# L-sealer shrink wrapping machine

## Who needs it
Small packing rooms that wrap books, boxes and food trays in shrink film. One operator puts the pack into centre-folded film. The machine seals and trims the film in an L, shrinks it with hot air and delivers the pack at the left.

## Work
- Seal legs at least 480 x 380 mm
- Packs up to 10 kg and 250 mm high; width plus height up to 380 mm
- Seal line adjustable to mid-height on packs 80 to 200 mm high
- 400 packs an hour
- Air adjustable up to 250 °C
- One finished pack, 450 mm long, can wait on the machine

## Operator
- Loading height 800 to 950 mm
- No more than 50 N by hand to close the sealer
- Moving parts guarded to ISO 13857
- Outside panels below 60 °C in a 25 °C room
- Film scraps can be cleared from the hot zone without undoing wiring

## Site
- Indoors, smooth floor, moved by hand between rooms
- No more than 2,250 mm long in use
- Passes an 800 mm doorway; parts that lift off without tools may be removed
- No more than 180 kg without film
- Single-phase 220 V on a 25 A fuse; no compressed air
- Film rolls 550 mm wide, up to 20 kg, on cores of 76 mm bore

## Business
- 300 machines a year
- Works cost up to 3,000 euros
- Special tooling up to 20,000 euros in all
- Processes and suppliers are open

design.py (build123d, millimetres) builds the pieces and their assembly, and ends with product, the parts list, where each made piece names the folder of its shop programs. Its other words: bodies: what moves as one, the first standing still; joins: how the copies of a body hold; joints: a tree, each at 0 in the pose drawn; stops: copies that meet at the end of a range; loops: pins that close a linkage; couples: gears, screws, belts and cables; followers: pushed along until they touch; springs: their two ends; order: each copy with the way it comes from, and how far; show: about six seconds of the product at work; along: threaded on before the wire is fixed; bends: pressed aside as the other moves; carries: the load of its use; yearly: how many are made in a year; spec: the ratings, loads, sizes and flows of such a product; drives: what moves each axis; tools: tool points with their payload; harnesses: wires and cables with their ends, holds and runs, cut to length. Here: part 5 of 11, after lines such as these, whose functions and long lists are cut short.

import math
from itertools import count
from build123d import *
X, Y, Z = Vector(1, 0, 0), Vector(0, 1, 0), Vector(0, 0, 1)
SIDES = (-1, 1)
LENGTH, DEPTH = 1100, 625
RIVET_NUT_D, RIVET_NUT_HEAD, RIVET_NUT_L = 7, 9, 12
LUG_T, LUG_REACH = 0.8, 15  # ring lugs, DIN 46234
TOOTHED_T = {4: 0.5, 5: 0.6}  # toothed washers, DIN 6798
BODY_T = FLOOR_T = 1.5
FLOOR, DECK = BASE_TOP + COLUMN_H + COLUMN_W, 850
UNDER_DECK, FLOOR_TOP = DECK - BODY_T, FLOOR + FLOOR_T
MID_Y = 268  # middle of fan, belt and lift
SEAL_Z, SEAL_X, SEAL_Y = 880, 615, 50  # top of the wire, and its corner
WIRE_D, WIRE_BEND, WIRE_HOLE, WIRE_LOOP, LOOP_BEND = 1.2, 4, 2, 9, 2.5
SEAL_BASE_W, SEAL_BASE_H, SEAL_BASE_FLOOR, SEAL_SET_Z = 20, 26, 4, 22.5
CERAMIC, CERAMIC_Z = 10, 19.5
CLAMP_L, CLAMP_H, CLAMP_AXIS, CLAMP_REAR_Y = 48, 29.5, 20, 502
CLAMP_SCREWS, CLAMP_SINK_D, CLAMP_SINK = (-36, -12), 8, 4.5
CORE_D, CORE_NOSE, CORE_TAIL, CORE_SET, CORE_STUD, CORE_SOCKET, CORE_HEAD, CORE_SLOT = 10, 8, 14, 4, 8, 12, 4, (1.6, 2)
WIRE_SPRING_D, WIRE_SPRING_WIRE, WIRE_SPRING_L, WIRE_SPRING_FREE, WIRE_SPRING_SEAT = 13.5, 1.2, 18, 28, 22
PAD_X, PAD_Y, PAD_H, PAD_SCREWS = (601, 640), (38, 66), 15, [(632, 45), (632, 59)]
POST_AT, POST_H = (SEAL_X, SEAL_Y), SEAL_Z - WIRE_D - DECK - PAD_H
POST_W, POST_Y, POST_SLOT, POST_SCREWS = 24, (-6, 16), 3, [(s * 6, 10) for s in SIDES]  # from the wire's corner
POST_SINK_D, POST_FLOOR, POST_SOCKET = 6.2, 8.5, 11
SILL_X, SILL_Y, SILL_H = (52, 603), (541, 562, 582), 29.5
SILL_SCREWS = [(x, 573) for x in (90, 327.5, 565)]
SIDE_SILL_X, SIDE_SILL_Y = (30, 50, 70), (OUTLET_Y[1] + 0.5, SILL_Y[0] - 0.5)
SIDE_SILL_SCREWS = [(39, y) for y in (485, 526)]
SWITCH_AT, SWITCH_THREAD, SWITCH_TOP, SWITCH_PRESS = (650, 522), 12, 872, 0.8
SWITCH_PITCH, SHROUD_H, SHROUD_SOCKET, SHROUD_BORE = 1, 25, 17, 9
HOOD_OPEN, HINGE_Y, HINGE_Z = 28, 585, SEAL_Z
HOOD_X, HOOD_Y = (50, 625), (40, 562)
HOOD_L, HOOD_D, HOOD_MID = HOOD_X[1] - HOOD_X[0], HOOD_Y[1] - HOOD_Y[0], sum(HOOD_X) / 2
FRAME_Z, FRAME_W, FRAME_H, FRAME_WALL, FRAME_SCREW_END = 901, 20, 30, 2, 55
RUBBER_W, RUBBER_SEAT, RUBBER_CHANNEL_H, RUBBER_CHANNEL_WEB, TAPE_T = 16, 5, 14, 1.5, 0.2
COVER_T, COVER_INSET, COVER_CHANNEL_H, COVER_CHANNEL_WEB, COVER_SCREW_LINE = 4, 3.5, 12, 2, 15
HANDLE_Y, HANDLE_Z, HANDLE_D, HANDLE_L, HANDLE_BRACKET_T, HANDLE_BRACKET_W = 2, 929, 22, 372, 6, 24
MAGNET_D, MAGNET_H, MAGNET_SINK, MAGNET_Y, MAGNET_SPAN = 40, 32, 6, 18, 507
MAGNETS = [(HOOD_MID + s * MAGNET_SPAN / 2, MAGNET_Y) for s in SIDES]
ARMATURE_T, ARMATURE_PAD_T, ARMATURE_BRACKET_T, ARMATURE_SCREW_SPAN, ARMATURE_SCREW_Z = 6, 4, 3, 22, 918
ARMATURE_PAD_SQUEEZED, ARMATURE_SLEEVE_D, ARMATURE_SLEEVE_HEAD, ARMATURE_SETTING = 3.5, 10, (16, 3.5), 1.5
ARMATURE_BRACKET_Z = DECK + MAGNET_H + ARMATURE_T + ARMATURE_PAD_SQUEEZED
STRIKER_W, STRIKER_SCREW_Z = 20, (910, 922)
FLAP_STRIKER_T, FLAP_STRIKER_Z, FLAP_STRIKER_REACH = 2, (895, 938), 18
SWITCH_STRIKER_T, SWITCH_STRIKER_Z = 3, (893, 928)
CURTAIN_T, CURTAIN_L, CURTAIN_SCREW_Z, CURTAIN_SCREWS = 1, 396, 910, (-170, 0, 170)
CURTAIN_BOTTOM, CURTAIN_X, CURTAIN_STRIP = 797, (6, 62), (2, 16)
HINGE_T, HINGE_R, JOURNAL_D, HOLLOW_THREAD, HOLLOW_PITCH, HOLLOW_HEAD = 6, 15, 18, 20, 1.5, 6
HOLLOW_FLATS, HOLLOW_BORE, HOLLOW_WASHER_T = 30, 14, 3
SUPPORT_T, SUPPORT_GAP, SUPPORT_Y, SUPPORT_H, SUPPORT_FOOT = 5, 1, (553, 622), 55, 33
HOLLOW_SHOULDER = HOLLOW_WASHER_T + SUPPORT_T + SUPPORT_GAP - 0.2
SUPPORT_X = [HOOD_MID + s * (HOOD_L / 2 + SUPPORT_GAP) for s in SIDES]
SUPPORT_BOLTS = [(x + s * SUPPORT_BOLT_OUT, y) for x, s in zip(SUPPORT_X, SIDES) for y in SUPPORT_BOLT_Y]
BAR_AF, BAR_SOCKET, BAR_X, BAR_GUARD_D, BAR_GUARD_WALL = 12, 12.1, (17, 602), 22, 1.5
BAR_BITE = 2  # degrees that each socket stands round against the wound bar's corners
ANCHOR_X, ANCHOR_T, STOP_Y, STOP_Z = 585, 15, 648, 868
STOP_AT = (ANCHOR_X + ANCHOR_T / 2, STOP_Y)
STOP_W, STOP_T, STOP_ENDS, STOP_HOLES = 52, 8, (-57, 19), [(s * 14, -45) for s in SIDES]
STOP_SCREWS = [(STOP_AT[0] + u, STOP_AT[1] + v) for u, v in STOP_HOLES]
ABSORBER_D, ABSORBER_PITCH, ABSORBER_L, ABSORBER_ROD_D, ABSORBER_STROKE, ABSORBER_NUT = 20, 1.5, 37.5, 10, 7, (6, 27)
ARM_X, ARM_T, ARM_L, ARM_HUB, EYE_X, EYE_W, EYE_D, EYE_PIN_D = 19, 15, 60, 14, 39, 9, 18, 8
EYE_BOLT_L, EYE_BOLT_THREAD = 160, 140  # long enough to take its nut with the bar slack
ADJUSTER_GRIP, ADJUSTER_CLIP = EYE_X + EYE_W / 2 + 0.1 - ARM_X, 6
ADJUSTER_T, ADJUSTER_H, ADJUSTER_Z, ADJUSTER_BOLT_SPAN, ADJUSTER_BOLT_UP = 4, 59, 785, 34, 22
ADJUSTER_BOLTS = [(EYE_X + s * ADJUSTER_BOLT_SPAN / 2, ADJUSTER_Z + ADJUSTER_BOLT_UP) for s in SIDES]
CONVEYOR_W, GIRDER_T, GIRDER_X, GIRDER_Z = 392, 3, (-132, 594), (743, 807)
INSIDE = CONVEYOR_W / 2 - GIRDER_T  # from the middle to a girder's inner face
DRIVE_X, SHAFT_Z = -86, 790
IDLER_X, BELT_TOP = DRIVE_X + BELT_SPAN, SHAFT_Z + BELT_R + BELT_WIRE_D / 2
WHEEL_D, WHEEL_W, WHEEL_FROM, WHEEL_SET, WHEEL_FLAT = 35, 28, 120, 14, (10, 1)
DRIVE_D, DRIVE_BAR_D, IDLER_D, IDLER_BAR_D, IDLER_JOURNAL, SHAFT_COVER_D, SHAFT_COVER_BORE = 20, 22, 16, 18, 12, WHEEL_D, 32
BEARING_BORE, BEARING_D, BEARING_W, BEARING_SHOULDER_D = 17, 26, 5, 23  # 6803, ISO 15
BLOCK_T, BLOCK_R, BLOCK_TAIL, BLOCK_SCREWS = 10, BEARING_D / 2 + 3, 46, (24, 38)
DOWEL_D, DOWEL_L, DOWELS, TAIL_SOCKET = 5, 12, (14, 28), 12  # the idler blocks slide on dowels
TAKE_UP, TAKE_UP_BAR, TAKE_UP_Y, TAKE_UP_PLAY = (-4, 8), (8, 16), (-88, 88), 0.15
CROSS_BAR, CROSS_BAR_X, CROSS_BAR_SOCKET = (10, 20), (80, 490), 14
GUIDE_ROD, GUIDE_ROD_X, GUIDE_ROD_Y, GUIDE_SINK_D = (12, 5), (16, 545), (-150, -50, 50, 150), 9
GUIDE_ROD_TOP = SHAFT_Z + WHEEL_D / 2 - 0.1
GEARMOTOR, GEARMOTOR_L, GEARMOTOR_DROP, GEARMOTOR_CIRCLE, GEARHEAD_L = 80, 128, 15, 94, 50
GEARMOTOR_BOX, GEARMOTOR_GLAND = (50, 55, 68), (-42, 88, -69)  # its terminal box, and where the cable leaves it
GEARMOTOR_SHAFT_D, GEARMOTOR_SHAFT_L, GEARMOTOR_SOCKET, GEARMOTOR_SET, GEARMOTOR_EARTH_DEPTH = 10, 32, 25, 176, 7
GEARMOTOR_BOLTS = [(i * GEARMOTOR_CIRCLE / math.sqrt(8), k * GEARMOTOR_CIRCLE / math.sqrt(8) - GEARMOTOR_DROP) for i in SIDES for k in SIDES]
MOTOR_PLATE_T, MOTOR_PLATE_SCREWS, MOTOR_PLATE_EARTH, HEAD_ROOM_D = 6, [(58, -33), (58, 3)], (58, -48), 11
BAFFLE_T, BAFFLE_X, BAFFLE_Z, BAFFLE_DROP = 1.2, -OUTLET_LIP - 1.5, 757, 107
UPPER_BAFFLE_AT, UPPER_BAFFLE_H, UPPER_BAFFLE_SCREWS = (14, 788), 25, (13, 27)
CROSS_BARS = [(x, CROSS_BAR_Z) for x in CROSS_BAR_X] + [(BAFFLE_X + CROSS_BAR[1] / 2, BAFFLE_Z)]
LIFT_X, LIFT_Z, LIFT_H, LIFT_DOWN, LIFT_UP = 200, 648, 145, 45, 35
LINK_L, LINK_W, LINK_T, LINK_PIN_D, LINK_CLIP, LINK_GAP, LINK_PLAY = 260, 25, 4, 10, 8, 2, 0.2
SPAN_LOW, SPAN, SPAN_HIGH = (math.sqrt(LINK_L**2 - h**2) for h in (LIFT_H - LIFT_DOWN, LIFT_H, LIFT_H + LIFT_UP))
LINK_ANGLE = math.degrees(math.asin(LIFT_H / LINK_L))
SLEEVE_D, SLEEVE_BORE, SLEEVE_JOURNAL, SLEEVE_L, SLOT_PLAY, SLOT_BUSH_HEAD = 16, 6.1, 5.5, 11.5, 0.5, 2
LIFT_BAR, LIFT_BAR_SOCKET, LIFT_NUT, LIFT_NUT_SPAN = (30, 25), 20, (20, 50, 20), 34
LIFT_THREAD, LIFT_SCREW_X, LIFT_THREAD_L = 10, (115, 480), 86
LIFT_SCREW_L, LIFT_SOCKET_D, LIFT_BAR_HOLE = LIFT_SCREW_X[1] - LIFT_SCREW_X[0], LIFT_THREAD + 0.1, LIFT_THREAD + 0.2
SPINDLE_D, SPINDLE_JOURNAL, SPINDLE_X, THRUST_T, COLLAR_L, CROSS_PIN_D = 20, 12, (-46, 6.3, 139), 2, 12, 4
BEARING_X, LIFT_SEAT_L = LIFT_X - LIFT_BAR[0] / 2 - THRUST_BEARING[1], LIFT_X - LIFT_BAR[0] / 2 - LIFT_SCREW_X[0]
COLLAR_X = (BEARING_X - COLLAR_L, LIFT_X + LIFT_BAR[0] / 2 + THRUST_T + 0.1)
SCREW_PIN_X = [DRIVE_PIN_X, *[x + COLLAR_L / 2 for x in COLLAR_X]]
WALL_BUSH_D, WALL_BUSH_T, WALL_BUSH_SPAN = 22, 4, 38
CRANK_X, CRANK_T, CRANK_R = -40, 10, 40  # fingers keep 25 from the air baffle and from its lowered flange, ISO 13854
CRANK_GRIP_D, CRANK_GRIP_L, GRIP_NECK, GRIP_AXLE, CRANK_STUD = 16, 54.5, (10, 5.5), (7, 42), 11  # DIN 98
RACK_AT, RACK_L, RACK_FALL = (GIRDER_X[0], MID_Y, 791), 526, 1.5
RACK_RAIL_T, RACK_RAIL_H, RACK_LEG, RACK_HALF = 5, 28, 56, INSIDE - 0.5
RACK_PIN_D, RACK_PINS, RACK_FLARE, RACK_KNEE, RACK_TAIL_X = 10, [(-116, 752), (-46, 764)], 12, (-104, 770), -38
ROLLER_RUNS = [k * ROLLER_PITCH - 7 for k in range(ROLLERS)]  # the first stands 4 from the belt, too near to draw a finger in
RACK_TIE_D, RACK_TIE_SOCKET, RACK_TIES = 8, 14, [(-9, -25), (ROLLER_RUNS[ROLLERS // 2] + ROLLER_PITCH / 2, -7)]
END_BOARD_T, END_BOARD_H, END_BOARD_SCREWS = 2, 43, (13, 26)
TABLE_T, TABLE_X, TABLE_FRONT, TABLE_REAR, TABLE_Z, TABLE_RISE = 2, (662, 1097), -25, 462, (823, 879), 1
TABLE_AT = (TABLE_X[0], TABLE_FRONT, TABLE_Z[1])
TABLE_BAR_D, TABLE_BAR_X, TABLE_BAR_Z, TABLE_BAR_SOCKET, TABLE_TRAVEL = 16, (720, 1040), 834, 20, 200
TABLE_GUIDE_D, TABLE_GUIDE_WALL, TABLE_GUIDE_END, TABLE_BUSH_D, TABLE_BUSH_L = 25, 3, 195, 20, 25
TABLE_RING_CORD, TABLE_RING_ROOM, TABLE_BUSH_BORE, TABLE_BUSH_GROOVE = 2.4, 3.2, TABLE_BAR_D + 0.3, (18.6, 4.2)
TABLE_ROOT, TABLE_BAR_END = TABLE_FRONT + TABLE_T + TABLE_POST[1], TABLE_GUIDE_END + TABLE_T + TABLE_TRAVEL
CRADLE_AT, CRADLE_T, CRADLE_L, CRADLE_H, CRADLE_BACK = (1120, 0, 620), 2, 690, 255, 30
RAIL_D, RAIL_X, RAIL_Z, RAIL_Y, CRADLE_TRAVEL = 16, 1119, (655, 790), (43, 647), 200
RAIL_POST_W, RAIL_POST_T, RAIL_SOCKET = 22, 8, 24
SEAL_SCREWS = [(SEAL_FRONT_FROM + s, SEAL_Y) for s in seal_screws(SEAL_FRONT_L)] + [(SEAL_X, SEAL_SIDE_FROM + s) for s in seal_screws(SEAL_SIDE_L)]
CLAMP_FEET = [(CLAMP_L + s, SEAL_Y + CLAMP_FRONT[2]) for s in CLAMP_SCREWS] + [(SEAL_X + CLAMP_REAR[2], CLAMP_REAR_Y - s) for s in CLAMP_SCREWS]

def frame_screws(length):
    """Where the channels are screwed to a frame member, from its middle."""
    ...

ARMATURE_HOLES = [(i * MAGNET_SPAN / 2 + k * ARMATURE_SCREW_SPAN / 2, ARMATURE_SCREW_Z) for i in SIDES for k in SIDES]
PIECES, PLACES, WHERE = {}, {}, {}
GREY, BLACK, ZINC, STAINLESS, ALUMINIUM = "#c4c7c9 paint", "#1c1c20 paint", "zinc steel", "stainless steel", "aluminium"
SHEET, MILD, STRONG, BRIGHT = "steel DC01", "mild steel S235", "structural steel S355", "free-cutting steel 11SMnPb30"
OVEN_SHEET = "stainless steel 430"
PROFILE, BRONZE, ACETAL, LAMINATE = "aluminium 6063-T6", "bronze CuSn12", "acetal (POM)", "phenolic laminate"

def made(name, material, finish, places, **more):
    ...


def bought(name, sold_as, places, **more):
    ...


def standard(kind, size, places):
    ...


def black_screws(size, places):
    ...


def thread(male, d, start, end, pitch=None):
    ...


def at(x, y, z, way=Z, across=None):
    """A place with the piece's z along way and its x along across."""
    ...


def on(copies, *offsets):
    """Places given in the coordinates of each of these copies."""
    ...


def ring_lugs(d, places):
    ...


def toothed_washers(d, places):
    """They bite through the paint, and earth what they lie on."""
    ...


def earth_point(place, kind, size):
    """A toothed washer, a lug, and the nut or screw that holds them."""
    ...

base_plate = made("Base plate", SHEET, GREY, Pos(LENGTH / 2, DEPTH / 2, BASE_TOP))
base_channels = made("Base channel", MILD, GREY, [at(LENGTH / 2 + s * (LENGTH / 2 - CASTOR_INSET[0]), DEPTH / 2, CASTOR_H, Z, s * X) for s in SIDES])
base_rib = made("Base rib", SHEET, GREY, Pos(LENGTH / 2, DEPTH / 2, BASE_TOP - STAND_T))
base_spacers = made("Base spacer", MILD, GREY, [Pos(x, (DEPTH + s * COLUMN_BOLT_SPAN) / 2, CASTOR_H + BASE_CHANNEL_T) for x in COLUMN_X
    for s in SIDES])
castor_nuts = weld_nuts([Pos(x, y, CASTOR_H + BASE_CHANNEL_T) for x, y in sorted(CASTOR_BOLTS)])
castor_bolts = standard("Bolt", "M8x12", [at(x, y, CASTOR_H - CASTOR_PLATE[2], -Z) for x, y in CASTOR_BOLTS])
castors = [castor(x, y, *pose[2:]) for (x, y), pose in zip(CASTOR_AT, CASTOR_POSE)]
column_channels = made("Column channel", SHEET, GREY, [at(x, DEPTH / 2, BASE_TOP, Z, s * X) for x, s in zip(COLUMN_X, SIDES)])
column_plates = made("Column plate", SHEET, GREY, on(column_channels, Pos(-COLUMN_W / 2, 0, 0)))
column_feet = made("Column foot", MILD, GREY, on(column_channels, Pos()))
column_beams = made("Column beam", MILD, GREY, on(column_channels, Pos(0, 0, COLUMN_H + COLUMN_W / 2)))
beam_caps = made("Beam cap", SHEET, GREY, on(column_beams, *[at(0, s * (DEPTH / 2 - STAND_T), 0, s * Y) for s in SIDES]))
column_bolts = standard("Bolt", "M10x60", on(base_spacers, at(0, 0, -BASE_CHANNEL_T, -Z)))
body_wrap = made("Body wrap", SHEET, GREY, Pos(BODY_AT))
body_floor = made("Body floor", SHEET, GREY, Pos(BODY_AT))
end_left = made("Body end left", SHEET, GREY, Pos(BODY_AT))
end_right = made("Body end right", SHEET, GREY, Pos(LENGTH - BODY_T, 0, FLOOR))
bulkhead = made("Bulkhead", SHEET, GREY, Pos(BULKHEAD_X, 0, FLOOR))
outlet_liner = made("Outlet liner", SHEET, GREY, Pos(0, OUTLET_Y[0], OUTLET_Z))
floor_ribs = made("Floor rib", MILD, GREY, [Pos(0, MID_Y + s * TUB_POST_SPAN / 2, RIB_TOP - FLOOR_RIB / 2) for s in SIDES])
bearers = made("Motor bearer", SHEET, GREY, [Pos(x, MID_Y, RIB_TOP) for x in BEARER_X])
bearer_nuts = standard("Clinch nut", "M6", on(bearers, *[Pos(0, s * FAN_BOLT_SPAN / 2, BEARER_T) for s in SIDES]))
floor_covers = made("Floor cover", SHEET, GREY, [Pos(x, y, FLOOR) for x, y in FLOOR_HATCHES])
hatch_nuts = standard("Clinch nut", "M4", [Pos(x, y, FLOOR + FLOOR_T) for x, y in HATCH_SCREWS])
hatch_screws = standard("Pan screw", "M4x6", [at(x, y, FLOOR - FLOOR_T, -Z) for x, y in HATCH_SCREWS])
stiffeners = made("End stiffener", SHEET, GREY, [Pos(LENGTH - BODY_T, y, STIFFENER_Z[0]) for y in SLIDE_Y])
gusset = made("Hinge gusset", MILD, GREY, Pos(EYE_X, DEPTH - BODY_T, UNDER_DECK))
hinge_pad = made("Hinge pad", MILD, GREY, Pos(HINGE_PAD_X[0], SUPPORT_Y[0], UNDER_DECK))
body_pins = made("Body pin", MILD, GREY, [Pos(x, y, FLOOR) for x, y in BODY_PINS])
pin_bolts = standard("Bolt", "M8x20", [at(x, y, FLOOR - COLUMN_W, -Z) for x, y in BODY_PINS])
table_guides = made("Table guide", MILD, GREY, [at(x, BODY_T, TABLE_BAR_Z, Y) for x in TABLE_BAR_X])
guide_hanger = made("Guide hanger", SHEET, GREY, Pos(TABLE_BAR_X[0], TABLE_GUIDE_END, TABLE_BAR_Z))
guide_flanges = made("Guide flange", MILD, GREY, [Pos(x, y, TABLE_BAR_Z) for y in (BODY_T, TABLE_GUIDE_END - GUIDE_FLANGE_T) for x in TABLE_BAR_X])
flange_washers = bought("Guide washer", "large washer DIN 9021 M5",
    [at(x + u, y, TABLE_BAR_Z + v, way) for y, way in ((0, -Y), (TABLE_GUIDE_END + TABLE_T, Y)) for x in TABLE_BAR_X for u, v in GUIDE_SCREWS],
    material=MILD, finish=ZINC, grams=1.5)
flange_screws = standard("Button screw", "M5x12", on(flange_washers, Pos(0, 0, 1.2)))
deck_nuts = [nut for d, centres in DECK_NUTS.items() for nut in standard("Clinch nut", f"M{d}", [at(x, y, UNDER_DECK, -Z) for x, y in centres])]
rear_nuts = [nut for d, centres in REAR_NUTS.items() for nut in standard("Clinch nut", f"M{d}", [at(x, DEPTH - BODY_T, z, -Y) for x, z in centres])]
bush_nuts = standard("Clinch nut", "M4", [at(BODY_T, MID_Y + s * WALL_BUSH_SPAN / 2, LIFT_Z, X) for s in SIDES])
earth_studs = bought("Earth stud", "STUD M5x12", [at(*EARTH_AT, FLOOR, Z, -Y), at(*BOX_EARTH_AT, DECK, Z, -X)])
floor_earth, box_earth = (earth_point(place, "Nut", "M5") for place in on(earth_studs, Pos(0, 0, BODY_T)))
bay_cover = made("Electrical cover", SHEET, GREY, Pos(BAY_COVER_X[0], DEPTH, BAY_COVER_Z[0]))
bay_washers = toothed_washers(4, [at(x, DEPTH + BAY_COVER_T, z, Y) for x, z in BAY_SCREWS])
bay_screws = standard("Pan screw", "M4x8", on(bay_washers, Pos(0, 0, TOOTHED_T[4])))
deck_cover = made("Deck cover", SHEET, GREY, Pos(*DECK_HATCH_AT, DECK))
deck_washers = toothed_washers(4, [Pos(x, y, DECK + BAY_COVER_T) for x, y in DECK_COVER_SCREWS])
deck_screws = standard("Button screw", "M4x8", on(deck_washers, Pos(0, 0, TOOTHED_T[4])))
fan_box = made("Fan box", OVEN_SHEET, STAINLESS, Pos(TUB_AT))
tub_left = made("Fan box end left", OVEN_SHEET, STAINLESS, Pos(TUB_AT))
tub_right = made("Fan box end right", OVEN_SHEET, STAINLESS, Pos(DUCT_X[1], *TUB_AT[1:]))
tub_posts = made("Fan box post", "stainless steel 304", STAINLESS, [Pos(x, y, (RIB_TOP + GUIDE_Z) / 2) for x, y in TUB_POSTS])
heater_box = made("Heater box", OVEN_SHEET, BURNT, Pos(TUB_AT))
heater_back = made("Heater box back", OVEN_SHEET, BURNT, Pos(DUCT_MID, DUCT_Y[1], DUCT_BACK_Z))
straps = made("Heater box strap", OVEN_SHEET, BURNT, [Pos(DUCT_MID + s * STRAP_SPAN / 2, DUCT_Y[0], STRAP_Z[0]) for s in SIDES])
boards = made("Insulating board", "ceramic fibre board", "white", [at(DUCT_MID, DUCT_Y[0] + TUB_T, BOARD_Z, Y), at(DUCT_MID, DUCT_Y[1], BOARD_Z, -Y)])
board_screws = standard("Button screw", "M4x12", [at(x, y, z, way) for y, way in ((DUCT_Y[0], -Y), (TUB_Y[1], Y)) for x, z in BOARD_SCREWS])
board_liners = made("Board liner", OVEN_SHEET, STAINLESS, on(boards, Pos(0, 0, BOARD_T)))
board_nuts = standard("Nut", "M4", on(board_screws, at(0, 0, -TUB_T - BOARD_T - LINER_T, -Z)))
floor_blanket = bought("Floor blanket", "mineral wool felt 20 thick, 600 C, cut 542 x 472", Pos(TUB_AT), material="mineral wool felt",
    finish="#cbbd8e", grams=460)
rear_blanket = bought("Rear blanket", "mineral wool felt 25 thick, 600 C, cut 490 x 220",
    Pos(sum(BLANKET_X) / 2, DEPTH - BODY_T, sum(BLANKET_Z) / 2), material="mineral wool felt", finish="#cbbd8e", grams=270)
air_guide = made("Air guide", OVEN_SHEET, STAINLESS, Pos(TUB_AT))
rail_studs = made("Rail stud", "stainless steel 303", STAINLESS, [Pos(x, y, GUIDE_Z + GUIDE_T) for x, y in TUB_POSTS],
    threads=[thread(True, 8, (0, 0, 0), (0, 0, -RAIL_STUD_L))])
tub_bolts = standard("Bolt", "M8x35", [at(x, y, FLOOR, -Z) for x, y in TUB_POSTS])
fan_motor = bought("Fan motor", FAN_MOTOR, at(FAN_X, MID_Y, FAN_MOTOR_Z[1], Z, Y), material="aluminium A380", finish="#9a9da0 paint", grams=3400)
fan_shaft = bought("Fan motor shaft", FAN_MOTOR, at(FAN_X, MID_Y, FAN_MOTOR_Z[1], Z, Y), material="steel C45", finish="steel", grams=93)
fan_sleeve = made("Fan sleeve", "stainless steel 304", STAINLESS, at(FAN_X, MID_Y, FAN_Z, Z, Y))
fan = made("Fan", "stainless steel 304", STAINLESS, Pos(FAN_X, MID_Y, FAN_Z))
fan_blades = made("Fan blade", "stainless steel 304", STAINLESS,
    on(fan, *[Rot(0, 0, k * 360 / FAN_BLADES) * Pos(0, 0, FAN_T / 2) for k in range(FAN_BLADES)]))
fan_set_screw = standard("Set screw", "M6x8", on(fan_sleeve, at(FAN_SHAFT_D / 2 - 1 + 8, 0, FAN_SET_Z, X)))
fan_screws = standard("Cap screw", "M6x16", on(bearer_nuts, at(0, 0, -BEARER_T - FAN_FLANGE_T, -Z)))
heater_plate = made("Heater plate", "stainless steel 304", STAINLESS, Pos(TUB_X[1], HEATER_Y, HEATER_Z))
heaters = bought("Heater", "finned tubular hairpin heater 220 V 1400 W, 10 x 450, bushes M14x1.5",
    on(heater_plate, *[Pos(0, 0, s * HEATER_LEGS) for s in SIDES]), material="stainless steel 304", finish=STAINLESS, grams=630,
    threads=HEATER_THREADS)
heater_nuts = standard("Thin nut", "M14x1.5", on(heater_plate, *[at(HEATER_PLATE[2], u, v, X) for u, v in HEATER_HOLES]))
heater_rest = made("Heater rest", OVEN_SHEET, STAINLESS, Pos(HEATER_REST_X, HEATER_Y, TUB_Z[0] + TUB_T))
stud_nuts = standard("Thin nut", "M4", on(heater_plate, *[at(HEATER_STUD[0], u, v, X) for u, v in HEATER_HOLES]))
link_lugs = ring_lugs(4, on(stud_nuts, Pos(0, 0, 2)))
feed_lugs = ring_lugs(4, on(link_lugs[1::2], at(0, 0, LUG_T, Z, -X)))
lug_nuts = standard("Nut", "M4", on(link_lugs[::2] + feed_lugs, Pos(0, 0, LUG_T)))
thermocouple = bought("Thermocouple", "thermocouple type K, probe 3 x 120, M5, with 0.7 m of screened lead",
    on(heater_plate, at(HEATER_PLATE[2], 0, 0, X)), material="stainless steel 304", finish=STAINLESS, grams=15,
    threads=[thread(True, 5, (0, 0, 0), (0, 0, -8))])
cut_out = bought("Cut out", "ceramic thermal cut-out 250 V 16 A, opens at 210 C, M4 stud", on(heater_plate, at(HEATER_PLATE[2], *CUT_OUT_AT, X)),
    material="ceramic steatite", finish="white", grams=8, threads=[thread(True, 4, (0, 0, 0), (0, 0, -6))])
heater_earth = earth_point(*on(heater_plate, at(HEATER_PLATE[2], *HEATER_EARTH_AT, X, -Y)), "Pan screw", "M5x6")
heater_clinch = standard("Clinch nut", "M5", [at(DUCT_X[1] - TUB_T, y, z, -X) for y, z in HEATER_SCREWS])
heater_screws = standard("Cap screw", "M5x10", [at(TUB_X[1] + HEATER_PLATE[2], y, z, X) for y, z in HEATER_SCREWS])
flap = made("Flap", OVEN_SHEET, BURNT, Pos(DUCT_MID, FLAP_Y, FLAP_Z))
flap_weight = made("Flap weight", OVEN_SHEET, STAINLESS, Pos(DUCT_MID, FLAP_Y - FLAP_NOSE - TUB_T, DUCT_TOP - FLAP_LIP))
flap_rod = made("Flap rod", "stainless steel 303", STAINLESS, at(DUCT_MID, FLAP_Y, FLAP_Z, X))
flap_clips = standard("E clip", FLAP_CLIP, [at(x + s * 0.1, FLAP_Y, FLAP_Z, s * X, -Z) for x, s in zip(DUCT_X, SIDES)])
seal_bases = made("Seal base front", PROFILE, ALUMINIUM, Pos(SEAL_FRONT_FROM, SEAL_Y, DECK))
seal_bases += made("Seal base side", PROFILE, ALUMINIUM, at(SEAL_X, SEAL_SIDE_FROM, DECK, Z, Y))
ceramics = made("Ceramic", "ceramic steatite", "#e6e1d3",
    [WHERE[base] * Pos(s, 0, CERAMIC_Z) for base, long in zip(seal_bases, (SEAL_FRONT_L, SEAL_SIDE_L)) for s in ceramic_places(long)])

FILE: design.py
seal_base_screws = standard("Cap screw", "M4x10", [Pos(x, y, DECK + SEAL_BASE_FLOOR) for x, y in SEAL_SCREWS])
ceramic_screws = bought("Ceramic screw", "brass-tipped set screw M4x5", on(ceramics, at(0, SEAL_BASE_W / 2, SEAL_SET_Z - CERAMIC_Z, Y)),
    material=MILD, finish="blackened steel", grams=0.3, threads=[thread(True, 4, (0, 0, 0), (0, 0, -5))])
clamp_supports = made("Clamp support front", LAMINATE, "black plastic", Pos(CLAMP_L, SEAL_Y, DECK))
clamp_supports += made("Clamp support rear", LAMINATE, "black plastic", at(SEAL_X, CLAMP_REAR_Y, DECK, Z, -Y))
copper_cores = made("Copper core", "copper", "copper", on(clamp_supports, at(0, 0, CLAMP_AXIS, X, Z)),
    threads=[thread(False, 5, (0, 0, -CORE_TAIL), (0, 0, CORE_SOCKET - 2 - CORE_TAIL))])
core_lugs = ring_lugs(5, on(copper_cores, at(0, 0, -CORE_TAIL - LUG_T, Z, -X)))
iron_cores = made("Iron core", BRIGHT, ZINC, on(copper_cores, Pos()),
    threads=[thread(True, 5, (0, 0, -CORE_TAIL - LUG_T), (0, 0, CORE_STUD - CORE_TAIL - LUG_T))])
wire_springs = made("Wire spring", "spring steel", "steel", on(copper_cores, Pos(0, 0, -WIRE_SPRING_SEAT - WIRE_SPRING_L)))
anvil_screws, wire_screws = (standard("Set screw", "M3x4", on(copper_cores, at(s * (WIRE_D / 2 + 4), 0, CORE_SET, s * X))) for s in SIDES)
clamp_screws = standard("Cap screw", "M4x30", [Pos(x, y, DECK + CLAMP_H - CLAMP_SINK) for x, y in CLAMP_FEET])
corner_pad = made("Corner pad", LAMINATE, "black plastic", Pos(*POST_AT, DECK),
    threads=[thread(False, 3, (*screw, PAD_H), (*screw, PAD_H + 2 - POST_SOCKET)) for screw in POST_SCREWS])
corner_post = made("Corner post", "ceramic steatite", "#e6e1d3", Pos(*POST_AT, DECK + PAD_H))
post_screws = standard("Cap screw", "M3x16", on(corner_post, *[Pos(*screw, POST_FLOOR) for screw in POST_SCREWS]))
pad_screws = standard("Cap screw", "M4x20", [Pos(x, y, DECK + PAD_H) for x, y in PAD_SCREWS])
wire = made("Sealing wire", "nichrome", STAINLESS, Pos(SEAL_X, SEAL_Y, SEAL_Z - WIRE_D / 2))
rear_sill = made("Rear sill", SHEET, GREY, Pos(SILL_X[0], SILL_Y[1], DECK))
side_sill = made("Side sill", SHEET, BLACK, Pos(SIDE_SILL_X[1], SIDE_SILL_Y[0], DECK))
sill_screws = standard("Pan screw", "M4x8", [Pos(x, y, DECK + BODY_T) for x, y in SILL_SCREWS + SIDE_SILL_SCREWS])
magnets = bought("Electromagnet", "holding electromagnet 40 x 32, 24 V DC 8 W, 250 N, with PTFE leads of 2 m", [Pos(x, y, DECK) for x, y in MAGNETS],
    material=MILD, finish="chrome", grams=260)
magnet_screws = standard("Cap screw", "M5x30", on(magnets, Pos(0, 0, MAGNET_H - MAGNET_SINK)))
# The switch trips after 0.4 of its plunger's travel, when the front jaw is 3.4 from shut.
MICROSWITCH = "panel-mount plunger microswitch 250 V 15 A, M12, pretravel 0.4"
microswitch = bought("Microswitch", MICROSWITCH, Pos(*SWITCH_AT, UNDER_DECK), material="bakelite", finish="black plastic", grams=45,
    threads=[thread(True, SWITCH_THREAD, (0, 0, 0), (0, 0, 15), SWITCH_PITCH)])
plunger = bought("Microswitch plunger", MICROSWITCH, on(microswitch, Pos()), material="stainless steel 303", finish=STAINLESS, grams=6)
switch_shroud = made("Switch shroud", BRIGHT, ZINC, at(*SWITCH_AT, DECK, Z, Y),
    threads=[thread(False, SWITCH_THREAD, (0, 0, 0), (0, 0, SHROUD_SOCKET - 2), SWITCH_PITCH)])

# Hood: laid out shut, then swung open about its hinge
HINGE = Pos(0, HINGE_Y, HINGE_Z)
SWUNG = HINGE * Rot(-HOOD_OPEN, 0, 0) * HINGE.inverse()
HOOD_UP, HOOD_BACK = Z.rotate(Axis.X, -HOOD_OPEN), Y.rotate(Axis.X, -HOOD_OPEN)
tube_front = made("Hood tube front", MILD, BLACK, SWUNG * at(HOOD_MID, HOOD_Y[0], FRAME_Z, Z, X))
tube_rear = made("Hood tube rear", MILD, BLACK, SWUNG * at(HOOD_MID, HOOD_Y[1], FRAME_Z, Z, -X))
tube_left = made("Hood tube left", MILD, BLACK, SWUNG * at(HOOD_X[0], sum(HOOD_Y) / 2, FRAME_Z, Z, -Y))
tube_right = made("Hood tube right", MILD, BLACK, SWUNG * at(HOOD_X[1], sum(HOOD_Y) / 2, FRAME_Z, Z, Y))
hood_tubes = tube_front + tube_rear + tube_left + tube_right


def round_the_frame(name, material, finish, height=0):
    """A long and a short piece, one copy on each of the hood's tubes."""
    places = on(hood_tubes, Pos(0, 0, height))
    return made(f"{name} long", material, finish, places[:2]) + made(f"{name} short", material, finish, places[2:])


def along_the_frame(line, height, way):
    return [WHERE[member] * at(s, line, height, way) for member, long in zip(hood_tubes, (HOOD_L, HOOD_L, HOOD_D, HOOD_D))
        for s in frame_screws(long)]


rubber_channels = round_the_frame("Rubber channel", PROFILE, ALUMINIUM)
rubber_strips = round_the_frame("Rubber strip", "silicone", "#77767a rubber")
cover_channels = round_the_frame("Cover channel", PROFILE, ALUMINIUM, FRAME_H)
rubber_screws = standard("Pan screw", "M4x6", along_the_frame(FRAME_W / 2, -RUBBER_CHANNEL_WEB, -Z))
cover_screws = standard("Button screw", "M4x6", along_the_frame(COVER_SCREW_LINE, FRAME_H + COVER_CHANNEL_WEB, Z))
tapes = [copy for name, member in (("Tape long", tube_front), ("Tape short", tube_right)) for copy in bought(
    name, f"self-adhesive PTFE glass {name.lower()}, 16 x 0.2", on(member, Pos()), material="PTFE", finish="#8d8075 plastic", grams=4, flexible=True)]
COVER_AT = (HOOD_Y[0] + COVER_INSET, FRAME_Z + FRAME_H + COVER_CHANNEL_WEB)
cover_roof = made("Cover roof", "acrylic", "clear", SWUNG * Pos(HOOD_MID, *COVER_AT))
cover_sides = made("Cover side", "acrylic", "clear", on(cover_roof, *[Pos(s * (HOOD_L / 2 - COVER_INSET - COVER_T / 2), 0, 0) for s in SIDES]))
handle_brackets = made("Handle bracket", MILD, BLACK, on(tube_front, *[Pos(s * (HANDLE_L + HANDLE_BRACKET_T) / 2, 0, FRAME_H / 2) for s in SIDES]))
handle_bar = made("Handle bar", "aluminium 6061-T6", ALUMINIUM, SWUNG * at(HOOD_MID, HANDLE_Y, HANDLE_Z, X))
handle_grip = bought("Handle grip", "foam rubber handle sleeve 22 x 30 x 245", on(handle_bar, Pos()), material="foam", finish="black rubber",
    grams=20)
handle_screws = standard("Button screw", "M6x20", on(handle_bar, *[at(0, 0, s * (HANDLE_L / 2 + HANDLE_BRACKET_T), s * Z) for s in SIDES]))
armature_brackets = made("Armature bracket", MILD, "chrome", [SWUNG * Pos(x, y, ARMATURE_BRACKET_Z) for x, y in MAGNETS])
armature_pads = made("Armature pad", "rubber NBR", "black rubber", on(armature_brackets, Pos(0, 0, -ARMATURE_PAD_T)))
armatures = made("Armature", MILD, "chrome", on(armature_brackets, Pos(0, 0, -ARMATURE_PAD_SQUEEZED - ARMATURE_T)))
armature_sleeves = made("Armature sleeve", BRIGHT, ZINC, on(armature_brackets, Pos(0, 0, ARMATURE_BRACKET_T)))
armature_screws = standard("Cap screw", "M6x16", on(armature_sleeves, Pos(0, 0, ARMATURE_SLEEVE_HEAD[1])))
rivet_nuts = bought("Rivet nut", "countersunk blind rivet nut M5", [SWUNG * at(HOOD_MID + s, HOOD_Y[0], z, -Y) for s, z in ARMATURE_HOLES],
    material=MILD, finish=ZINC, grams=2, threads=[thread(False, 5, (0, 0, -5), (0, 0, -RIVET_NUT_L))])
bracket_screws = standard("Pan screw", "M5x16", on(rivet_nuts, Pos(0, 0, ARMATURE_BRACKET_T)))
flap_striker = made("Flap striker", SHEET, ZINC, SWUNG * Pos(HOOD_MID, HOOD_Y[1] - FRAME_W, FLAP_STRIKER_Z[0]))
switch_striker = made("Switch striker", MILD, ZINC, SWUNG * at(HOOD_X[1], SWITCH_AT[1], SWITCH_STRIKER_Z[0], Z, Y),
                      threads=[thread(False, 6, (0, HOOD_X[1] - SWITCH_AT[0], 0), (0, HOOD_X[1] - SWITCH_AT[0], SWITCH_STRIKER_T))])
striker_screws = standard("Pan screw", "M4x8", on(flap_striker, *[at(0, -FLAP_STRIKER_T, z - FLAP_STRIKER_Z[0], -Y) for z in STRIKER_SCREW_Z])
                          + on(switch_striker, *[at(0, -SWITCH_STRIKER_T, z - SWITCH_STRIKER_Z[0], -Y) for z in STRIKER_SCREW_Z]))
striker_bolt = standard("Bolt", "M6x30", SWUNG * Pos(*SWITCH_AT, SWITCH_TOP - SWITCH_PRESS + 30))
striker_nut = standard("Nut", "M6", SWUNG * at(*SWITCH_AT, SWITCH_STRIKER_Z[0], -Z))
curtain = made("Curtain", "silicone", "#6e1c24 rubber", SWUNG * Pos(HOOD_X[0], MID_Y, CURTAIN_SCREW_Z))  # silicone-coated glass cloth
curtain_strip = made("Curtain strip", "aluminium 5052-H32", ALUMINIUM, on(curtain, Pos(-2 * CURTAIN_T, 0, 0)))
curtain_screws = bought("Thumb screw", "knurled thumb screw DIN 464 M4x8",
    on(curtain_strip, *[at(-CURTAIN_STRIP[0], s, 0, -X) for s in CURTAIN_SCREWS]), material=MILD, finish=ZINC, grams=8,
    threads=[thread(True, 4, (0, 0, 0), (0, 0, -8))])
hinge_plates = made("Hinge plate", MILD, BLACK, [SWUNG * HINGE * Pos(x, 0, 0) for x in (HOOD_X[0], HOOD_X[1] - HINGE_T)])
bar_anchor = made("Bar anchor", STRONG, BLACK, SWUNG * HINGE * Pos(ANCHOR_X, 0, 0))
bar_guard = made("Bar guard", MILD, BLACK, at(HOOD_X[0] + HINGE_T, HINGE_Y, HINGE_Z, X))
pivot_supports = [copy for side, x, s in zip(("left", "right"), SUPPORT_X, SIDES) for copy in made(
    f"Pivot support {side}", MILD, BLACK, Pos(x, HINGE_Y, DECK),
    threads=[thread(False, HOLLOW_THREAD, (0, 0, HINGE_Z - DECK), (s * SUPPORT_T, 0, HINGE_Z - DECK), HOLLOW_PITCH)])]
support_screws = standard("Cap screw", "M6x12", [Pos(x, y, DECK + SUPPORT_T) for x, y in SUPPORT_BOLTS[:2]])
support_screws += standard("Cap screw", "M6x16", [Pos(x, y, DECK + SUPPORT_T) for x, y in SUPPORT_BOLTS[2:]])
hollow_washers = standard("Washer", "M20", [at(x + s * SUPPORT_T, HINGE_Y, HINGE_Z, s * X) for x, s in zip(SUPPORT_X, SIDES)])
hollow_screws = made("Hollow screw", "steel C45", ZINC, on(hollow_washers, Pos(0, 0, HOLLOW_WASHER_T)),
    threads=[thread(True, HOLLOW_THREAD, (0, 0, 0), (0, 0, -HOLLOW_SHOULDER), HOLLOW_PITCH)])
torsion_bar = made("Torsion bar", "spring steel", "blackened steel", HINGE * at(BAR_X[0], 0, 0, X))
adjuster_arm = made("Adjuster arm", STRONG, ZINC, HINGE * Pos(ARM_X, 0, 0))
arm_screw = standard("Set screw", "M5x8", on(adjuster_arm, Rot(-BAR_BITE, 0, 0) * Pos(ARM_T / 2, 0, BAR_AF / 2 + 8)))

adjuster_pin = made("Adjuster pin", BRIGHT, ZINC, on(adjuster_arm, at(0, ARM_L, 0, -X)))
adjuster_clip = standard("E clip", ADJUSTER_CLIP, on(adjuster_arm, at(ADJUSTER_GRIP, ARM_L, 0, X, -Z)))
eye_bolt = bought("Eye bolt", f"eye bolt DIN 444 LB M8x{EYE_BOLT_L}", HINGE * Pos(EYE_X, ARM_L, 0), material=MILD, finish=ZINC, grams=67,
    threads=[thread(True, 8, (0, 0, EYE_BOLT_THREAD - EYE_BOLT_L), (0, 0, -EYE_BOLT_L))])
adjuster_base = made("Adjuster base", MILD, ZINC, Pos(EYE_X, DEPTH, ADJUSTER_Z))
adjuster_screws = standard("Cap screw", "M6x12", [at(x, DEPTH + ADJUSTER_T, z, Y) for x, z in ADJUSTER_BOLTS])
adjuster_nut = standard("Nut", "M8", at(EYE_X, HINGE_Y + ARM_L, ADJUSTER_Z, -Z))
adjuster_lock_nut = standard("Nut", "M8", Pos(EYE_X, HINGE_Y + ARM_L, ADJUSTER_Z + ADJUSTER_T))
opening_stop = made("Opening stop", MILD, BLACK, Pos(*STOP_AT, DECK))
opening_screws = standard("Cap screw", "M6x16", [Pos(x, y, DECK + STOP_T) for x, y in STOP_SCREWS])
ABSORBER = "short hydraulic shock absorber M20x1.5, stroke 7, 11.8 J, for swinging loads"
absorber = bought("Shock absorber", ABSORBER, Pos(*STOP_AT, STOP_Z), material=MILD, finish="blackened steel", grams=50,
    threads=[thread(True, ABSORBER_D, (0, 0, 0), (0, 0, 9 - ABSORBER_L), ABSORBER_PITCH)])
absorber_rod = bought("Absorber rod", ABSORBER, on(absorber, Pos()), material="steel C45", finish="chrome", grams=12)
absorber_nuts = bought("Absorber nut", "flat lock nut M20x1.5, 27 across flats", on(opening_stop, Pos(0, 0, STOP_T), at(0, 0, 0, -Z)), material=MILD,
    finish=ZINC, grams=15, threads=[thread(False, ABSORBER_D, (0, 0, 0), (0, 0, ABSORBER_NUT[0]), ABSORBER_PITCH)])


# Conveyor
def both_sides(x, out, z, way=1, across=X):
    """A place in front of the conveyor's middle and its like behind, with z outward (way 1) or inward (-1)."""
    return [at(x, MID_Y + s * out, z, s * way * Y, across) for s in SIDES]


OUTSIDE, UPPER_Z = CONVEYOR_W / 2, LIFT_Z + LIFT_H
girders = made("Girder front", MILD, BLACK, Pos(DRIVE_X, MID_Y - OUTSIDE, SHAFT_Z))
girders += made("Girder rear", MILD, BLACK, Pos(DRIVE_X, MID_Y + INSIDE, SHAFT_Z))
rack_pins = made("Rack pin", BRIGHT, "blackened steel", [place for x, z in RACK_PINS for place in both_sides(x, INSIDE, z, -1)])
rack_screws = black_screws("M5x8", on(rack_pins, at(0, 0, -GIRDER_T, -Z)))
cross_bars = made("Cross bar", MILD, "blackened steel", [at(x, MID_Y, z, way, Y.cross(way)) for (x, z), way in zip(CROSS_BARS, (Z, Z, -X))])
cross_screws = black_screws("M5x12", [place for x, z in CROSS_BARS for place in both_sides(x, OUTSIDE, z)])
guide_rods = made("Guide rod", "brass C360", "brass", [Pos(GUIDE_ROD_X[0], MID_Y + y, GUIDE_ROD_TOP) for y in GUIDE_ROD_Y])
guide_screws = standard("Countersunk screw", "M4x12", [Pos(x, MID_Y + y, GUIDE_ROD_TOP) for x in CROSS_BAR_X for y in GUIDE_ROD_Y])
bearing_blocks = made("Bearing block", "aluminium 6061-T6", ALUMINIUM, both_sides(DRIVE_X, INSIDE, SHAFT_Z, -1))
outer_rings = bought("Bearing outer", "BEARING 6803", on(bearing_blocks, Pos(0, 0, BLOCK_T - BEARING_W)))
inner_rings = bought("Bearing inner", "BEARING 6803", on(outer_rings, Pos()))
idler_blocks = made("Idler block", BRONZE, "bronze", both_sides(IDLER_X, INSIDE - TAKE_UP_PLAY, SHAFT_Z, -1, -X))
block_screws = black_screws("M5x12", on(bearing_blocks, *[at(s, 0, -GIRDER_T, -Z) for s in BLOCK_SCREWS]))
dowels = bought("Dowel", f"ISO2338 {DOWEL_D}x{DOWEL_L}", on(idler_blocks, *[Pos(s, 0, -GIRDER_T) for s in DOWELS]))
take_up_bar = made("Take up bar", MILD, "blackened steel", Pos(IDLER_X - BLOCK_TAIL, MID_Y, SHAFT_Z))
tail_screws = standard("Cap screw", "M4x16", on(idler_blocks, at(BLOCK_TAIL + TAKE_UP_BAR[0], 0, BLOCK_T / 2, X)))
take_up_bolts = standard("Bolt", "M6x55", on(take_up_bar, *[at(0, y, 0, X) for y in TAKE_UP_Y]))
take_up_nuts = standard("Nut", "M6", [at(CROSS_BAR_X[1] + s * CROSS_BAR[0] / 2, MID_Y + y, SHAFT_Z, s * X) for s in SIDES for y in TAKE_UP_Y])
drive_shaft = made("Drive shaft", "steel C45", ZINC, at(DRIVE_X, MID_Y, SHAFT_Z, Y, Z))
shaft_cover = made("Shaft cover", "stainless steel 304", STAINLESS, at(DRIVE_X, MID_Y - WHEEL_FROM, SHAFT_Z, Y))
sprockets = made("Sprocket", "stainless steel 303", STAINLESS, both_sides(DRIVE_X, WHEEL_FROM, SHAFT_Z, 1, Z))
sprocket_screws = standard("Set screw", "M5x8", on(sprockets, at(DRIVE_D / 2 - WHEEL_FLAT[1] + 8, 0, WHEEL_SET, X)))
idler_shaft = made("Idler shaft", "steel C45", ZINC, at(IDLER_X, MID_Y, SHAFT_Z, Y, Z))
belt_wheels = made("Belt wheel", BRIGHT, ZINC, both_sides(IDLER_X, WHEEL_FROM, SHAFT_Z, 1, Z))
wheel_screws = standard("Set screw", "M5x8", on(belt_wheels, at(IDLER_D / 2 - WHEEL_FLAT[1] + 8, 0, WHEEL_SET, X)))
belt = bought("Mesh belt", "wire link conveyor belt 356 wide, pitch 12.7, wire 1.4", Pos(DRIVE_X, MID_Y, SHAFT_Z), material="stainless steel 304",
    finish=STAINLESS, grams=690)
motor_plate = made("Motor plate", MILD, BLACK, Pos(DRIVE_X, MID_Y + OUTSIDE, SHAFT_Z))
plate_nuts = standard("Clinch nut", "M5", on(motor_plate, *[at(u, -GIRDER_T, v, -Y) for u, v in MOTOR_PLATE_SCREWS]))
plate_washers = toothed_washers(5, on(motor_plate, *[at(u, MOTOR_PLATE_T, v, Y) for u, v in MOTOR_PLATE_SCREWS]))
plate_screws = black_screws("M5x12", on(plate_washers, Pos(0, 0, TOOTHED_T[5])))
BELT_MOTOR = "induction gear motor 220 V 25 W, 80 square, 15:1, 87 rpm, with capacitor and cord"
GEARMOTOR_EARTH = Vector(GEARMOTOR_BOX[0] / 2, *GEARMOTOR_GLAND[1:])
gearmotor = bought("Gearmotor", BELT_MOTOR, on(motor_plate, Pos(0, MOTOR_PLATE_T, 0)), material="aluminium A380", finish="#2c2c30 paint", grams=2100,
    threads=[thread(False, 5, GEARMOTOR_EARTH, GEARMOTOR_EARTH - GEARMOTOR_EARTH_DEPTH * X)])
gearmotor_shaft = bought("Gearmotor shaft", BELT_MOTOR, on(gearmotor, at(0, 0, 0, Y, Z)), material="steel C45", finish="steel", grams=37)
gearmotor_screws = standard("Cap screw", "M5x55", on(gearmotor, *[at(u, GEARHEAD_L, v, Y) for u, v in GEARMOTOR_BOLTS]))
coupling_screw = standard("Set screw", "M5x8", on(drive_shaft, at(GEARMOTOR_SHAFT_D / 2 - 1 + 8, 0, GEARMOTOR_SET, X)))
air_baffle = made("Air baffle", SHEET, BLACK, Pos(BAFFLE_X, MID_Y, BAFFLE_Z))
baffle_screws = standard("Button screw", "M4x8", on(air_baffle, *[at(-BAFFLE_T, y, 0, -X) for y in GUIDE_ROD_Y]))
upper_baffle = made("Upper baffle", OVEN_SHEET, STAINLESS, Pos(UPPER_BAFFLE_AT[0], MID_Y, UPPER_BAFFLE_AT[1]))
baffle_nuts = standard("Clinch nut", "M4", on(upper_baffle, *[at(x, s * (INSIDE - BAFFLE_T), 0, -s * Y) for s in SIDES for x in UPPER_BAFFLE_SCREWS]))
upper_screws = standard("Button screw", "M4x8", on(baffle_nuts, at(0, 0, -BAFFLE_T - GIRDER_T, -Z)))
conveyor_earth = earth_point(*on(motor_plate, at(MOTOR_PLATE_EARTH[0], MOTOR_PLATE_T, MOTOR_PLATE_EARTH[1], Y, -Z)), "Pan screw", "M5x6")
gearmotor_earth = earth_point(*on(gearmotor, at(*GEARMOTOR_EARTH, X, -Y)), "Pan screw", "M5x6")

# Belt lift: the outer links rise from the thrust bar to the girders' slots, the inner ones from the carriage to the pivot rod
CARRIAGE_X, LINK_OUT = LIFT_X + SPAN, INSIDE - SLEEVE_L + SLEEVE_JOURNAL
lift_rails = made("Lift rail front", MILD, ZINC, Pos(LIFT_X, MID_Y - OUTSIDE, LIFT_Z))
lift_rails += made("Lift rail rear", MILD, ZINC, Pos(LIFT_X, MID_Y + OUTSIDE, LIFT_Z))
CROSSING = (LIFT_X + SPAN / 2, MID_Y, LIFT_Z + LIFT_H / 2)
outer_links, inner_links = (
    made("Lift link", STRONG, ZINC, [Pos(CROSSING) * Pos(0, s * (LINK_OUT + k * ((LINK_T + LINK_GAP) / 2 + LINK_PLAY)), 0)
        * Rot(0, -k * LINK_ANGLE, 0) for s in SIDES]) for k in (1, -1))
link_pins = made("Link pin", BRIGHT, ZINC, both_sides(CROSSING[0], LINK_OUT + LINK_GAP / 2 + LINK_PLAY + LINK_T, CROSSING[2]))
link_washers = standard("Washer", "M10", both_sides(CROSSING[0], LINK_OUT - LINK_GAP / 2, CROSSING[2]))
link_clips = standard("E clip", LINK_CLIP, both_sides(CROSSING[0], LINK_OUT - LINK_GAP / 2 - 2 * LINK_PLAY - LINK_T, CROSSING[2], -1, -Z))
thrust_bar = made("Thrust bar", STRONG, ZINC, Pos(LIFT_X, MID_Y, LIFT_Z))
carriage_bar = made("Carriage bar", STRONG, ZINC, Pos(CARRIAGE_X, MID_Y, LIFT_Z))
pivot_rod = made("Pivot rod", MILD, ZINC, at(LIFT_X, MID_Y, UPPER_Z, Y))
slot_rod = made("Slot rod", MILD, ZINC, at(CARRIAGE_X, MID_Y, UPPER_Z, Y))
thrust_sleeves = made("Pivot sleeve", BRONZE, "bronze", both_sides(LIFT_X, INSIDE, LIFT_Z, -1))
carriage_sleeves = made("Pivot sleeve", BRONZE, "bronze", both_sides(CARRIAGE_X, INSIDE - SLEEVE_L - SLOT_PLAY, LIFT_Z))
pivot_sleeves = made("Pivot sleeve", BRONZE, "bronze", both_sides(LIFT_X, INSIDE - SLEEVE_L, UPPER_Z))
slot_sleeves = made("Pivot sleeve", BRONZE, "bronze", both_sides(CARRIAGE_X, INSIDE - SLOT_PLAY, UPPER_Z, -1))
carriage_bushes, slot_bushes = (made("Slot bush", BRONZE, "bronze", both_sides(CARRIAGE_X, OUTSIDE + SLOT_PLAY, z)) for z in (LIFT_Z, UPPER_Z))
thrust_screws, pivot_screws = (standard("Button screw", "M6x30", both_sides(LIFT_X, OUTSIDE, z)) for z in (LIFT_Z, UPPER_Z))
carriage_screws, slot_screws = (standard("Button screw", "M6x30", on(bushes, Pos(0, 0, SLOT_BUSH_HEAD))) for bushes in (carriage_bushes, slot_bushes))
lift_nut = made("Lift nut", BRONZE, "bronze", on(carriage_bar, Pos(LIFT_BAR[0] / 2, 0, 0)),
    threads=[thread(False, LIFT_THREAD, (0, 0, 0), (LIFT_NUT[0], 0, 0))])
lift_nut_screws = standard("Cap screw", "M5x30", on(lift_nut, *[at(LIFT_NUT[0], s * LIFT_NUT_SPAN / 2, 0, X) for s in SIDES]))
lift_screw = made("Lift screw", MILD, ZINC, at(LIFT_SCREW_X[0], MID_Y, LIFT_Z, X, Z),
    threads=[thread(True, LIFT_THREAD, (0, 0, LIFT_SCREW_L - LIFT_THREAD_L), (0, 0, LIFT_SCREW_L))])
lift_spindle = made("Lift spindle", BRIGHT, ZINC, at(0, MID_Y, LIFT_Z, X, Z))
lift_collars = made("Lift collar", BRIGHT, ZINC, [at(x, MID_Y, LIFT_Z, X, Z) for x in COLLAR_X])
spring_pins = bought("Spring pin", "spring pin ISO 8752 4x20",
    [at(x, MID_Y - SPINDLE_D / 2, LIFT_Z, Y) for x in (CRANK_X, *SCREW_PIN_X)],
    material="spring steel", finish="blackened steel", grams=1)
thrust_washer = made("Thrust washer", BRONZE, "bronze", at(COLLAR_X[1] - THRUST_T, MID_Y, LIFT_Z, X))
thrust_bearing, thrust_ring = (bought(name, "thrust ball bearing 51100, 10 x 24 x 9, steel cage", at(BEARING_X, MID_Y, LIFT_Z, X),
    material="steel C45", finish="steel", grams=grams) for name, grams in (("Thrust bearing", 13), ("Thrust ring", 7)))
wall_bush = made("Wall bush", BRONZE, "bronze", at(0, MID_Y, LIFT_Z, -X))
wall_screws = standard("Button screw", "M4x8", on(wall_bush, *[Pos(s * WALL_BUSH_SPAN / 2, 0, WALL_BUSH_T) for s in SIDES]))
crank_arm = made("Crank arm", MILD, BLACK, at(CRANK_X, MID_Y, LIFT_Z, -X, Z),
    threads=[thread(False, 6, (-CRANK_R, 0, CRANK_T / 2), (-CRANK_R, 0, -CRANK_T / 2))])
REVOLVING_HANDLE = "revolving machine handle DIN 98, 16, M6"
grip_axle = bought("Grip axle", REVOLVING_HANDLE, on(crank_arm, Pos(-CRANK_R, 0, CRANK_T / 2)), material=MILD, finish=ZINC, grams=18,
    threads=[thread(True, 6, (0, 0, 0), (0, 0, -CRANK_STUD))])
crank_grip = bought("Crank grip", REVOLVING_HANDLE, on(grip_axle, Pos()), material=MILD, finish="chrome", grams=36)

# Outfeed rack
RACK = Pos(RACK_AT) * Rot(0, -RACK_FALL, 0)
rack_rails = made("Rack rail front", STRONG, BLACK, Pos(RACK_AT) * Pos(0, -RACK_HALF, 0))
rack_rails += made("Rack rail rear", STRONG, BLACK, Pos(RACK_AT) * Pos(0, RACK_HALF, 0))
rack_ties = made("Rack tie", MILD, "blackened steel", [RACK * at(-run, 0, up, Y) for run, up in RACK_TIES])
tie_screws = standard("Countersunk screw", "M4x12", on(rack_ties, *[at(0, 0, s * RACK_HALF, s * Z) for s in SIDES]))
end_board = made("End board", SHEET, BLACK, RACK * Pos(-RACK_L, 0, 0))
board_end_screws = black_screws("M4x6", on(end_board, *[at(x, s * (RACK_HALF + END_BOARD_T), 0, s * Y) for s in SIDES for x in END_BOARD_SCREWS]))
ROLLER = "gravity conveyor roller 32 x 371, plastic tube, axle 6"
rollers = bought("Roller", ROLLER, [RACK * at(-run, 0, 0, Y) for run in ROLLER_RUNS], material="PVC", finish="white plastic", grams=110)
roller_axles = bought("Roller axle", ROLLER, on(rollers, Pos()), material=MILD, finish="blackened steel", grams=85)

# Loading table
table_plate = made("Table plate", SHEET, GREY, Pos(TABLE_AT))
table_caps = made("Table cap", SHEET, GREY, [Pos(x, TABLE_FRONT + TABLE_T, TABLE_Z[0] + TABLE_T) for x in (TABLE_X[0], TABLE_X[1] - TABLE_T)])
table_posts = made("Table post", MILD, GREY, [Pos(x, TABLE_ROOT, sum(TABLE_Z) / 2) for x in TABLE_BAR_X])
RIB_Z = TABLE_Z[1] - TABLE_T + (TABLE_ROOT - TABLE_FRONT) * math.tan(math.radians(TABLE_RISE))
table_ribs = made("Table rib", MILD, GREY, [Pos(x, TABLE_ROOT, RIB_Z) * Rot(TABLE_RISE, 0, 0) for x in TABLE_BAR_X])
table_bars = made("Table bar", "stainless steel 304", STAINLESS, [at(x, TABLE_ROOT, TABLE_BAR_Z, Y) for x in TABLE_BAR_X])
table_bushes = made("Table bush", ACETAL, "white plastic",
    [at(x, y, TABLE_BAR_Z, way) for y, way in ((BODY_T + TABLE_BUSH_L, -Y), (TABLE_GUIDE_END - TABLE_BUSH_L, Y)) for x in TABLE_BAR_X])
bush_screws = standard("Set screw", "M4x5", [at(x, y, TABLE_BAR_Z - TABLE_BUSH_GROOVE[0] / 2 - 5, -Z)
    for y in (BODY_T + TABLE_BUSH_L / 2, TABLE_GUIDE_END - TABLE_BUSH_L / 2) for x in TABLE_BAR_X])
table_rings = bought("Table ring", "ORING 15.6x2.4", on(table_bushes[:2], Pos(0, 0, -TABLE_RING_CORD / 2)))  # their drag keeps the table set
stop_washers = bought("Stop washer", "large washer DIN 9021 M8", [at(x, TABLE_BAR_END, TABLE_BAR_Z, Y) for x in TABLE_BAR_X],
    material=MILD, finish=ZINC, grams=6)
stop_screws = standard("Cap screw", "M8x16", on(stop_washers, Pos(0, 0, 2)))


# Film cradle
def in_cradle(place, y, way=Y, across=X):
    return Pos(CRADLE_AT) * at(place[0], y, place[1], way, across)


CHEEKS = ((0, -Y), (CRADLE_L, Y))
cradle_back = made("Cradle back", SHEET, GREY, Pos(CRADLE_AT))
cheeks = made("Cheek front", SHEET, GREY, in_cradle((0, 0), 0, -Y)) + made("Cheek rear", SHEET, GREY, in_cradle((0, 0), CRADLE_L, -Y))
rail_posts = made("Rail post", MILD, GREY, [at(RAIL_X, y, z, s * Y) for y, s in zip(RAIL_Y, SIDES) for z in RAIL_Z])
cradle_rails = made("Cradle rail", "hardened shaft steel", "steel", [at(RAIL_X, sum(RAIL_Y) / 2, z, Y) for z in RAIL_Z])
rail_screws = standard("Cap screw", "M8x20", on(rail_posts, Pos(0, 0, RAIL_POST_T)))
